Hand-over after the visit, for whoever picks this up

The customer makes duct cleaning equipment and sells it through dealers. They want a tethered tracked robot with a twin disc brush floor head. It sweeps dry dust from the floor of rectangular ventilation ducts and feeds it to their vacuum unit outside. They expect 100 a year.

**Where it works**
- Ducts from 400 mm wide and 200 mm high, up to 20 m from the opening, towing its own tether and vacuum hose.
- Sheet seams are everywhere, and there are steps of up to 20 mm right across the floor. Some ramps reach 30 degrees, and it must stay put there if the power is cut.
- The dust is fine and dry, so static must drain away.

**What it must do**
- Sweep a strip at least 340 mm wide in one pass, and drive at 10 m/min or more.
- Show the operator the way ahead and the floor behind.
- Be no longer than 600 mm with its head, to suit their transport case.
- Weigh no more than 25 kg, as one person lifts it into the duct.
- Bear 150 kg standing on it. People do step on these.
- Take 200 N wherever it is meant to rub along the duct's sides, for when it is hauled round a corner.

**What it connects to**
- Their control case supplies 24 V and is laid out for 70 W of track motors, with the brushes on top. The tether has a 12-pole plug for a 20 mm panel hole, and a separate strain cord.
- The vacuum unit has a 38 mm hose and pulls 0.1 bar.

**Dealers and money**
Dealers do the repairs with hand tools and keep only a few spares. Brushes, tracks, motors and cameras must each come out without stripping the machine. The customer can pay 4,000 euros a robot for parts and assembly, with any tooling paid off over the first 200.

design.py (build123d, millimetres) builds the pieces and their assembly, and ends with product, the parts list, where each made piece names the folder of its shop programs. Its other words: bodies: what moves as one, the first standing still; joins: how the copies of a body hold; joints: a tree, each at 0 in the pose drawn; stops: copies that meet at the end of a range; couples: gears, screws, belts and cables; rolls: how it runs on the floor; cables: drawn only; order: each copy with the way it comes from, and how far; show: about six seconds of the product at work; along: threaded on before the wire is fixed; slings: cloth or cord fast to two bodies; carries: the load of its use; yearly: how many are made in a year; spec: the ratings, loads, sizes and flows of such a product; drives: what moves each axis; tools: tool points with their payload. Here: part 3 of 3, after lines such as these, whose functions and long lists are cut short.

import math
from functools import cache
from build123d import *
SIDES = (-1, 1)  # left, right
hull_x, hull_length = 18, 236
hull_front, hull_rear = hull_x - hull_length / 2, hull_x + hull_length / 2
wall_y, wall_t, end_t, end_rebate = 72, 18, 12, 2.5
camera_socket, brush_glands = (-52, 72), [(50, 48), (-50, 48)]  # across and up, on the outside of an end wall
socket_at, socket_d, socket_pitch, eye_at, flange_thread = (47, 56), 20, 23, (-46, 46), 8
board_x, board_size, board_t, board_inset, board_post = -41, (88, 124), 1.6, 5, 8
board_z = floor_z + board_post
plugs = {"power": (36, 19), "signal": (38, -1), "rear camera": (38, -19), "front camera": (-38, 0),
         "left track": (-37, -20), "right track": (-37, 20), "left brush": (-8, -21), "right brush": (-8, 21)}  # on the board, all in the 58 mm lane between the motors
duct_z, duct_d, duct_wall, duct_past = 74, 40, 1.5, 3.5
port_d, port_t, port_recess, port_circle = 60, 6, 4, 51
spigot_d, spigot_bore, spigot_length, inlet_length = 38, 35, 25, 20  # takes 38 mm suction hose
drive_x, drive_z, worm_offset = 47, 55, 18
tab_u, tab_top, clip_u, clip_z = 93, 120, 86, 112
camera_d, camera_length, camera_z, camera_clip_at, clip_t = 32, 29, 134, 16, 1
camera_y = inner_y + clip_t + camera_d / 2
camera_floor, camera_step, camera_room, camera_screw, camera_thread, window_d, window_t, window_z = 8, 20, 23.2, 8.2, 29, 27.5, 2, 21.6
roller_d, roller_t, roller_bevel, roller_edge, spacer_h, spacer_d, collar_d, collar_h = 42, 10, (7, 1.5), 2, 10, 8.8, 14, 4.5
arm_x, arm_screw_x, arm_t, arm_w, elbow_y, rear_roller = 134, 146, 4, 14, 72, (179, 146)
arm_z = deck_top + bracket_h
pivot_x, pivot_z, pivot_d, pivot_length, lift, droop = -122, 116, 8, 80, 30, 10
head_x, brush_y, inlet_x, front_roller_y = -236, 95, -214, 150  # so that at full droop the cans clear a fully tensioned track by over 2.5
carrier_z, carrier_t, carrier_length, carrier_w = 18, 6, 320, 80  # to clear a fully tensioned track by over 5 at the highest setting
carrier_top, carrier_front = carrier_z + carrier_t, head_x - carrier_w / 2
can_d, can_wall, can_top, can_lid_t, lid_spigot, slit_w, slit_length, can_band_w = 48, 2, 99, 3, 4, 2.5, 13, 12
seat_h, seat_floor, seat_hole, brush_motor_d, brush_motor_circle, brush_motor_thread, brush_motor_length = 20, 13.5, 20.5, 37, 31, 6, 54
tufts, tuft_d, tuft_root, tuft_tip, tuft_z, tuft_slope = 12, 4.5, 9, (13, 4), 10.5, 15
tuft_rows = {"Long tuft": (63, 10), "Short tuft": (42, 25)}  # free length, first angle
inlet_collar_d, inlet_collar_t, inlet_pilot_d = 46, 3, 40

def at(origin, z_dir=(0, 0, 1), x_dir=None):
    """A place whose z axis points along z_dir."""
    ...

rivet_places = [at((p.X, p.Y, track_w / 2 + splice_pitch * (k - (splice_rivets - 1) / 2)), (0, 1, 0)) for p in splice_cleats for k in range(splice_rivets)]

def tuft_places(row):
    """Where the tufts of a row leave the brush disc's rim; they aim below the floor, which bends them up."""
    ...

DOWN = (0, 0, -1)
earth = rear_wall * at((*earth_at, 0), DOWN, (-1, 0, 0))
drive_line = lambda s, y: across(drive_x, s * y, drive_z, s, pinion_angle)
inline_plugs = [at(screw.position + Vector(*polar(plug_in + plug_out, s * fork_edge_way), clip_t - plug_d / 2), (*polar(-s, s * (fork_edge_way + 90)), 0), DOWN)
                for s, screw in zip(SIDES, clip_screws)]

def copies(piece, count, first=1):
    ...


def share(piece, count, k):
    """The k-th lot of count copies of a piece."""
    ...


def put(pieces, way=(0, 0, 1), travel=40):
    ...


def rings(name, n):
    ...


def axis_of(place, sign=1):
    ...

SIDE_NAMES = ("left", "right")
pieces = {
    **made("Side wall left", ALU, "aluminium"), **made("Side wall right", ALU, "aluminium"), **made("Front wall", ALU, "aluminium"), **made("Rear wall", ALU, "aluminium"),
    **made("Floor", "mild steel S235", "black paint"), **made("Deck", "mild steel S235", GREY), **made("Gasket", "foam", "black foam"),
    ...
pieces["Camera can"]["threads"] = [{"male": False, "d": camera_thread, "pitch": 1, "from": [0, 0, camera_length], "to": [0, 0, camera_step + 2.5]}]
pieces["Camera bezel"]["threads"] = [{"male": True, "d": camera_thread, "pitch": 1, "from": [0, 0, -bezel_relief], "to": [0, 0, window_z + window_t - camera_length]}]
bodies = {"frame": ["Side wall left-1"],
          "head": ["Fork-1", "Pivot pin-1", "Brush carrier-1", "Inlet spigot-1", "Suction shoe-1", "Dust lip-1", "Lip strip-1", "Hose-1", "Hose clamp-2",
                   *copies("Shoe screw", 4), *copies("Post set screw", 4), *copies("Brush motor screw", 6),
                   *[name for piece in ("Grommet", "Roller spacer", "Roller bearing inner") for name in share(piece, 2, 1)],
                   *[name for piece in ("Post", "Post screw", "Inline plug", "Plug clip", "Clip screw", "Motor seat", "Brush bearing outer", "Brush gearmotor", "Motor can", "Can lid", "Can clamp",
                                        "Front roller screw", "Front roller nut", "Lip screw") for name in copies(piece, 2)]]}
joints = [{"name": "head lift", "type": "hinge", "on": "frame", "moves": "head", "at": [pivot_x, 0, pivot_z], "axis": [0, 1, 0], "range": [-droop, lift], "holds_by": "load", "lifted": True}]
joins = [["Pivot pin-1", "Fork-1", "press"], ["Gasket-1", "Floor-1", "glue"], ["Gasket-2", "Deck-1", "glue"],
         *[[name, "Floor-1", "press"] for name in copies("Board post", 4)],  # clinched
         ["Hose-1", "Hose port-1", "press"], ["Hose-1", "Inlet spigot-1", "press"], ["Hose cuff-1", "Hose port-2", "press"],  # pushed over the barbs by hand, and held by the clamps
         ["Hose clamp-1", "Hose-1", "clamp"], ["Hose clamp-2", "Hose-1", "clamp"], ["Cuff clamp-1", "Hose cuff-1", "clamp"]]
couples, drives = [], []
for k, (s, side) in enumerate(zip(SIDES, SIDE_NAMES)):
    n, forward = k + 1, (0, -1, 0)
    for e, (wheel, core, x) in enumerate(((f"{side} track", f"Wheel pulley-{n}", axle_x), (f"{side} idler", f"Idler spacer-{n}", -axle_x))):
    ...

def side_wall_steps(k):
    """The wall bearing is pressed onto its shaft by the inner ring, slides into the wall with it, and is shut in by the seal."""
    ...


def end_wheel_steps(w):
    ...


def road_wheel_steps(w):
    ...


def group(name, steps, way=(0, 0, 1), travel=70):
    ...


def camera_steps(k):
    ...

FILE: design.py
def track_unit_steps(k):
    s, side, n = SIDES[k], SIDE_NAMES[k], k + 1
    out, back, screws = (0, s, 0), (0, -s, 0), share("Inner plate screw", 6, k)
    adjusters = lambda w: [put(f"Adjuster screw-{4 * k + 2 * e + w + 1}", (way, 0, 0), 60) for e, way in enumerate((1, -1))]
    return [*group(f"{side} handle", [put(f"Handle-{n}"), *group(f"{side} camera", camera_steps(k), out), put(f"Camera screw-{n}", back), put(f"Camera nut-{n}", out)], out),
            *group(f"{side} inner plate", [put(f"Inner plate-{n}"), put(share("Plate standoff", 2, k), out),
                                           *[step for w in range(4 * k, 4 * k + 4) for step in group(f"road wheel {w + 1}", road_wheel_steps(w), out)], put(screws, back)], out),
            put(share("Plate locator", 2, k), out), put(share("Mount screw", 4, k), out, 70), put(f"Key-{n}", axis_of(drive_line(s, 0) * at((0, 0, 0), (1, 0, 0))), 10), put(f"Pinion-{n}", out),
            put(f"Wave spring-{n}", out), put(f"Pinion sleeve-{n}", out),
            *[step for w in (2 * k, 2 * k + 1) for step in group(f"end wheel {w + 1}", end_wheel_steps(w), out)],
            *adjusters(0),  # they hold the axles in the inner plate
            {"put": [f"Drive belt-{n}"], "in_place": "wound"},  # endless; slipped over with the axles slid inward
            {"put": [f"Track-{n}", *share("Track rivet", len(rivet_places), k)], "in_place": "wound"},
            put(share("Road shim", 4, k + 2), out),
            *group(f"{side} outer plate", [put(f"Outer plate-{n}"), put(rings("Plate", n), back)], out), put(share("Outer plate screw", 6, k), out),
            *adjusters(1), put(f"Cover panel-{n}", out)]


def roller_steps(r, end):
    n = r % 2 + 1
    return [put(f"Roller spacer-{r + 1}"), *group(f"roller {r + 1}", [put(f"Guide roller-{r + 1}"), put(rings("Roller", r + 1))]),
            put(f"{end} roller screw-{n}"), put(f"{end} roller nut-{n}", DOWN, 12)]


def brush_steps(k):
    n = k + 1
    tufting = [put(name, axis_of(spot), 15) for row in tuft_rows for name, spot in zip(share(row, tufts, k), tuft_places(row))]
    return [put(rings("Brush", n)), put(f"Brush hub-{n}", DOWN),  # pressed in against a sleeve on the inner ring
            put(f"Hub circlip-{n}"), put(f"Motor seat-{n}"), put([f"Brush gearmotor-{n}", f"Brush motor shaft-{n}"]), put(share("Brush motor screw", 3, k), DOWN),
            *group(f"can {n}", [put(f"Motor can-{n}"), put(f"Can lid-{n}"), put(f"Grommet-{n + 2}")]), put(f"Can clamp-{n}", travel=90),
            *roller_steps(k + 2, "Front"), *group(f"brush {n}", [put(f"Brush disc-{n}"), *tufting], DOWN), put(share("Disc screw", 3, k), DOWN)]


AHEAD, ASTERN = (-1, 0, 0), (1, 0, 0)
head_steps = [put("Brush carrier-1"), put("Inlet spigot-1", DOWN), put("Suction shoe-1", DOWN), put(copies("Shoe screw", 4)), put("Hose clamp-2"),
              put("Dust lip-1", ASTERN), put("Lip strip-1", ASTERN), put(copies("Lip screw", 2), ASTERN),
              put(copies("Post", 2)), put(copies("Post screw", 2), DOWN), *brush_steps(0), *brush_steps(1),
              *group("fork", [put("Fork-1"), put("Pivot pin-1", (0, 1, 0), 70),
                              *[step for k, s in enumerate(SIDES) for step in (
                                  *group(f"block {k + 1}", [put(f"Pivot block {SIDE_NAMES[k]}-1"), put([f"Pivot bush-{k + 1}", f"Stop pin-{k + 1}"], (0, -s, 0))], (0, s, 0)),
                                  *group(f"plug {k + 1}", [put(f"Inline plug-{k + 1}"), put(f"Plug clip-{k + 1}", axis_of(inline_plugs[k], -1))]))],
                              put(copies("Clip screw", 2))]),
              *[put(share("Post set screw", 2, k), (0, s, 0), 12) for k, s in enumerate(SIDES)]]
order = [*side_wall_steps(0), put(["Front wall-1", "Rear wall-1"], (0, 1, 0)), put(share("Wall screw", 4, 0), (0, -1, 0)), put("Earth terminal-1", AHEAD, 20), put("Earth screw-1", AHEAD, 20),
         *group("right wall", side_wall_steps(1), (0, 1, 0)), put(share("Wall screw", 4, 1), (0, 1, 0)),
         put([*copies("Gland", 2), "Camera socket-2"], AHEAD), put(["Camera socket-1", "Tether socket-1", "Tether eye-1"], ASTERN), put(copies("Socket screw", 4), ASTERN),
         *group("floor", [put("Floor-1"), put(copies("Board post", 4), DOWN), put("Control board-1"), put(copies("Board screw", 4)), put("Gasket-1")], DOWN), put(copies("Floor screw", 8), DOWN),
         # At this step all leads are plugged in from above, in sight, and the duct tube goes in over them.
         put("Duct tube-1", ASTERN, 260), *[step for n, way in ((1, AHEAD), (2, ASTERN)) for step in (put(f"Duct O-ring-{n}", way), put(f"Hose port-{n}", way), put(share("Port screw", 4, n - 1), way))],
         put("Tube screw-1"),
         *group("deck", [put("Deck-1"), put("Gasket-2", DOWN)]), put(copies("Deck screw", 6)), *track_unit_steps(0), *track_unit_steps(1),
         *[step for k in (0, 1) for step in group(f"roller bracket {k + 1}", [put(f"Roller bracket-{k + 1}"), put(share("Bracket pin", 2, k), DOWN), put(share("Arm pin", 2, k))])],
         put(copies("Bracket screw", 4)),
         *[step for k in (0, 1) for step in group(f"roller arm {k + 1}", [put(f"Roller arm-{k + 1}"), *roller_steps(k, "Rear")])], put(copies("Arm screw", 2)),
         put("Camera plug-1", ASTERN, 10), put("Camera plug-2", AHEAD, 10), put("Hose clamp-1", AHEAD),
         *group("cuff", [put("Hose cuff-1"), put("Cuff clamp-1", AHEAD)], ASTERN),
         *group("head", head_steps, AHEAD, 120), put([*copies("Long block screw", 2), *copies("Short block screw", 2)]),
         {"put": ["Hose-1"], "in_place": "threaded"}]  # squeezed short and pushed onto both spigots, under the slack clamps


WIRES = {1: "red plastic", -1: "black plastic"}


def lead(d, *points, finish="black rubber"):
    """A cable through (x, y, z), on the frame unless a body is named first; a direction may follow."""
    spots = [(p if isinstance(p[0], str) else ("frame", *p)) for p in points]
    through = []
    for k, (body, *p) in enumerate(spots):
        way = Vector(p[3]) if len(p) > 3 else Vector(spots[min(k + 1, len(spots) - 1)][1:4]) - Vector(spots[max(k - 1, 0)][1:4])
        through.append([body, [round(v, 2) for v in p[:3]], [round(v, 3) for v in way.normalized()]])
    return {"d": d, "finish": finish, "through": through}


def at_plug(name):
    return board_x + plugs[name][0], plugs[name][1], board_z + board_t, DOWN


def camera_leads(s):
    """From the module, round behind the camera, to its plug; and from the end wall's socket to the board. s = 1 is the front camera."""
    spot = lambda u, y, z, *way: (hull_x - s * u, s * y, z, *[(-s * du, s * dy, dz) for du, dy, dz in way])
    back, wall, y, z = clip_u - camera_clip_at, hull_length / 2, -camera_socket[0], camera_socket[1]
    outside = [spot(back + camera_floor, camera_y, camera_z, (-1, 0, 0)), spot(back - 3, camera_y, camera_z, (-1, 0, 0)), spot(back - 14, camera_y - 11, camera_z, (0, -1, 0)),
               spot(back - 3, camera_y - 22, camera_z - 1, (1, -0.1, -0.1)), spot(wall - 6, 66, 123), spot(wall + 28, 60, 106), spot(wall + 46, 55, z + 15, (0, -0.1, -1)),
               spot(wall + 30, y, z, (-1, 0, 0))]
    x = board_x + plugs["front camera"][0]
    inside = ([(x, y - 10, z, (0, -1, 0)), (x, y - 21, z + 11, (0, 0, 1)), (x, y - 10, z + 22, (0, 1, 0)), (x, y + 14, z + 4, DOWN), (x - 3, y - 8, z - 16), (x - 6, 20, 50), (x - 2, 6, 48),
               at_plug("front camera")] if s > 0 else [(100, -44, 58), (84, -14, 39), (60, 10, 37, AHEAD), (32, -14, 40), (10, -19, 47, AHEAD), at_plug("rear camera")])
    return [lead(3, *outside), lead(3, spot(wall - 8, y, z, (-1, 0, 0)), spot(wall - end_t, y, z, (-1, 0, 0)), *inside)]


def track_wire(k, s):
    """One of the two wires from a track motor, in a loop beside the duct tube, to its plug."""
    side, (x, y, z, way) = SIDES[k], at_plug(f"{SIDE_NAMES[k]} track")
    loop = [(-68, 28, 53, ASTERN), (-46, 28, 51, ASTERN), (-38, 20, 50, (0, -side, 0)), (-46, 12, 50, AHEAD), (-68, 18, 50, AHEAD)]
    return lead(1.6, (drive_x - 116, side * 38 + 2 * s, drive_z + worm_offset - 4, AHEAD), (drive_x - 124, side * 34 + 2 * s, 61, (0, -0.5 * side, -1)),
                *[(u, side * v, w + s, heading) for u, v, w, heading in loop], (x, y + 2 * s, z, way), finish=WIRES[s])


def brush_leads(k):
    """From the motor to the inline plug, and from there in a slack loop over the pivot to the board."""
    s, plug = SIDES[k], Plane(inline_plugs[k])
    along = plug.z_dir * math.copysign(1, plug.z_dir.X)
    y, z = s * brush_glands[0][0], brush_glands[0][1]
    return [lead(3, ("head", head_x, s * brush_y, carrier_top + seat_floor + brush_motor_length, (0, 0, 1)), ("head", head_x, s * brush_y, can_top + 6, (0, 0, 1)),
                 ("head", head_x + 4, s * (brush_y - 10), can_top + 21), ("head", *(plug.origin - along * 21), tuple(along))),
            lead(3, ("head", *(plug.origin + along * 21), tuple(along)), ("head", pivot_x - 24, s * 24, pivot_z + 22), ("head", pivot_x - 10, s * 28, pivot_z + 27),
                 (pivot_x - 2, s * 48, pivot_z + 20), (pivot_x - 6, s * 62, pivot_z - 12), (pivot_x - 14, s * 66, z + 28), (pivot_x - 16, s * 56, z + 9),
                 (hull_front - 24, y, z, ASTERN), (hull_front + end_t, y, z, ASTERN), (-62, y + s * 11, z, ASTERN), (-42, y + s * 11, z, ASTERN),
                 (-31, y, z, (0, -s, 0)), (-42, y - s * 11, z, AHEAD), (-49, y - s * 20, z, (0, -s, 0)), at_plug(f"{SIDE_NAMES[k]} brush"))]

# Supply: 24 V, 5.2 A rated and 9.8 A peak, from the control case through the tether; the case's latching stop button cuts it, and with it all drives.
#   24 V: tether socket (two poles each for plus and minus), power lead, J1, 10 A fuse F1 in its holder, surge diode D1, the four bridges and the converter.
#   12 V, 1 A: converter U5, for both cameras and LED rings.  5 V, 0.1 A: regulator U6, for the controller U7, the RS-485 link U8 and the video drivers U9 and U10.
# Track motors: 1.9 A rated, 3.8 A limit; 40 milliohm bridges U1 and U2 (0.15 W rated, 0.6 W at the limit, on thermal vias), plugs J3 and J4, track leads.
#   No encoders and no brakes: the worms hold.
# Brush motors: 0.6 A rated, 1 A limit; bridges U3 and U4, plugs J5 and J6, brush leads through glands and inline plugs.
# Cameras and LED rings: J7 and J8, pigtails, panel sockets, camera leads; each ring plugs into its module, and Q1 switches both.
# Earth: the tether's screen, on the eleventh pole, goes by the earth lead to the rear wall. The tube screw, the ports' screws and the hoses' wires, bared under their clamps,
#   bond the air path and the head to it, and 1 megohm at a mounting hole bleeds the board's ground.
#   Walls, ports, carrier and cans are bare for this; posts and fork are tapped after anodising.
# Motor currents: the track bridges' sense outputs and a shunt under each brush bridge, read by U7, which stops all motors 0.3 s after the last command.
# The leads come made up with their glands and sockets, and each plug passes the hole that these go into. Their loops let the floor come down to reach the fuse.
socket_back = hull_rear - end_t - 2
cables = [lead(4, (socket_back, socket_at[0], socket_at[1] + 4, AHEAD), (98, 30, 52), (72, -2, 49, AHEAD), (32, 19, 49, AHEAD), (10, 19, 49, AHEAD), at_plug("power"), finish="red plastic"),
          lead(4, (socket_back, socket_at[0], socket_at[1] - 4, AHEAD), (100, 28, 44), (68, -18, 43, AHEAD), (32, -1, 45, AHEAD), (12, -1, 48, AHEAD), at_plug("signal"), finish="grey plastic"),
          lead(2, (socket_back, socket_at[0] + 5, socket_at[1], AHEAD), (socket_back - 12, socket_at[0] + 5, socket_at[1] + 7, (0, 0, 1)),
               (*(earth * Pos(0, -13, 2)).position, (0.5, 0, 1)), finish="green plastic"),
          *[track_wire(k, s) for k in (0, 1) for s in SIDES],
          *camera_leads(-1), *camera_leads(1), *brush_leads(0), *brush_leads(1)]


def sweep_to(track_angle, leg, seconds):
    return {"move": {**{f"{side} track": track_angle for side in SIDE_NAMES}, **{f"{side} brush": 1440 * leg for side in SIDE_NAMES}}, "seconds": seconds, "steady": True}


product = {
    "name": "Tracked duct cleaning robot with twin disc brushes",
    "yearly": 100,
    "pieces": pieces,
    "bodies": bodies,
    "joins": joins,
    "joints": joints,
    "stops": [{"joint": "head lift", "at": end, "between": ["Fork-1", "Stop pin-1"]} for end in (-droop, lift)],
    "couples": couples,
    "slings": [["Hose-1", "frame", "head"]],
    "drives": drives,
    "tools": [{"on": "Brush carrier-1", "at": [head_x, 0, carrier_z], "payload_kg": 0}],
    "rolls": {"along": [-1, 0, 0], "wheels": [[f"{side} road wheel {e}", f"Road wheel-{4 * k + e}"] for k, side in enumerate(SIDE_NAMES) for e in (1, 4)], "driven_by": "left road wheel 1"},
    "carries": [{"on": ["Deck-1"], "newtons": 1470}],
    "cables": cables,
    "order": order,
    "show": [{"light": True, "seconds": 0.3}, sweep_to(450, 1, 2), {"move": {"head lift": 20}, "seconds": 0.7}, {"move": {"head lift": 0}, "seconds": 0.7}, sweep_to(720, 2, 1.2), sweep_to(300, 3, 1.6)],
    "spec": {"grams": 17600, "volts": 24, "watts": 70,
             "loads": [{"on": "Guide roller-1", "newtons": 200, "way": [-1, 0, 0], "at": [rear_roller[0] + roller_d / 2, -rear_roller[1], arm_z + arm_t + spacer_h]}],
             "flows": [{"of": "air", "bar": 0.1, "in": [inlet_x, 0, carrier_z - inlet_collar_t], "out": [hull_rear + port_t + spigot_length, 0, duct_z], "bore": 32}]},
}
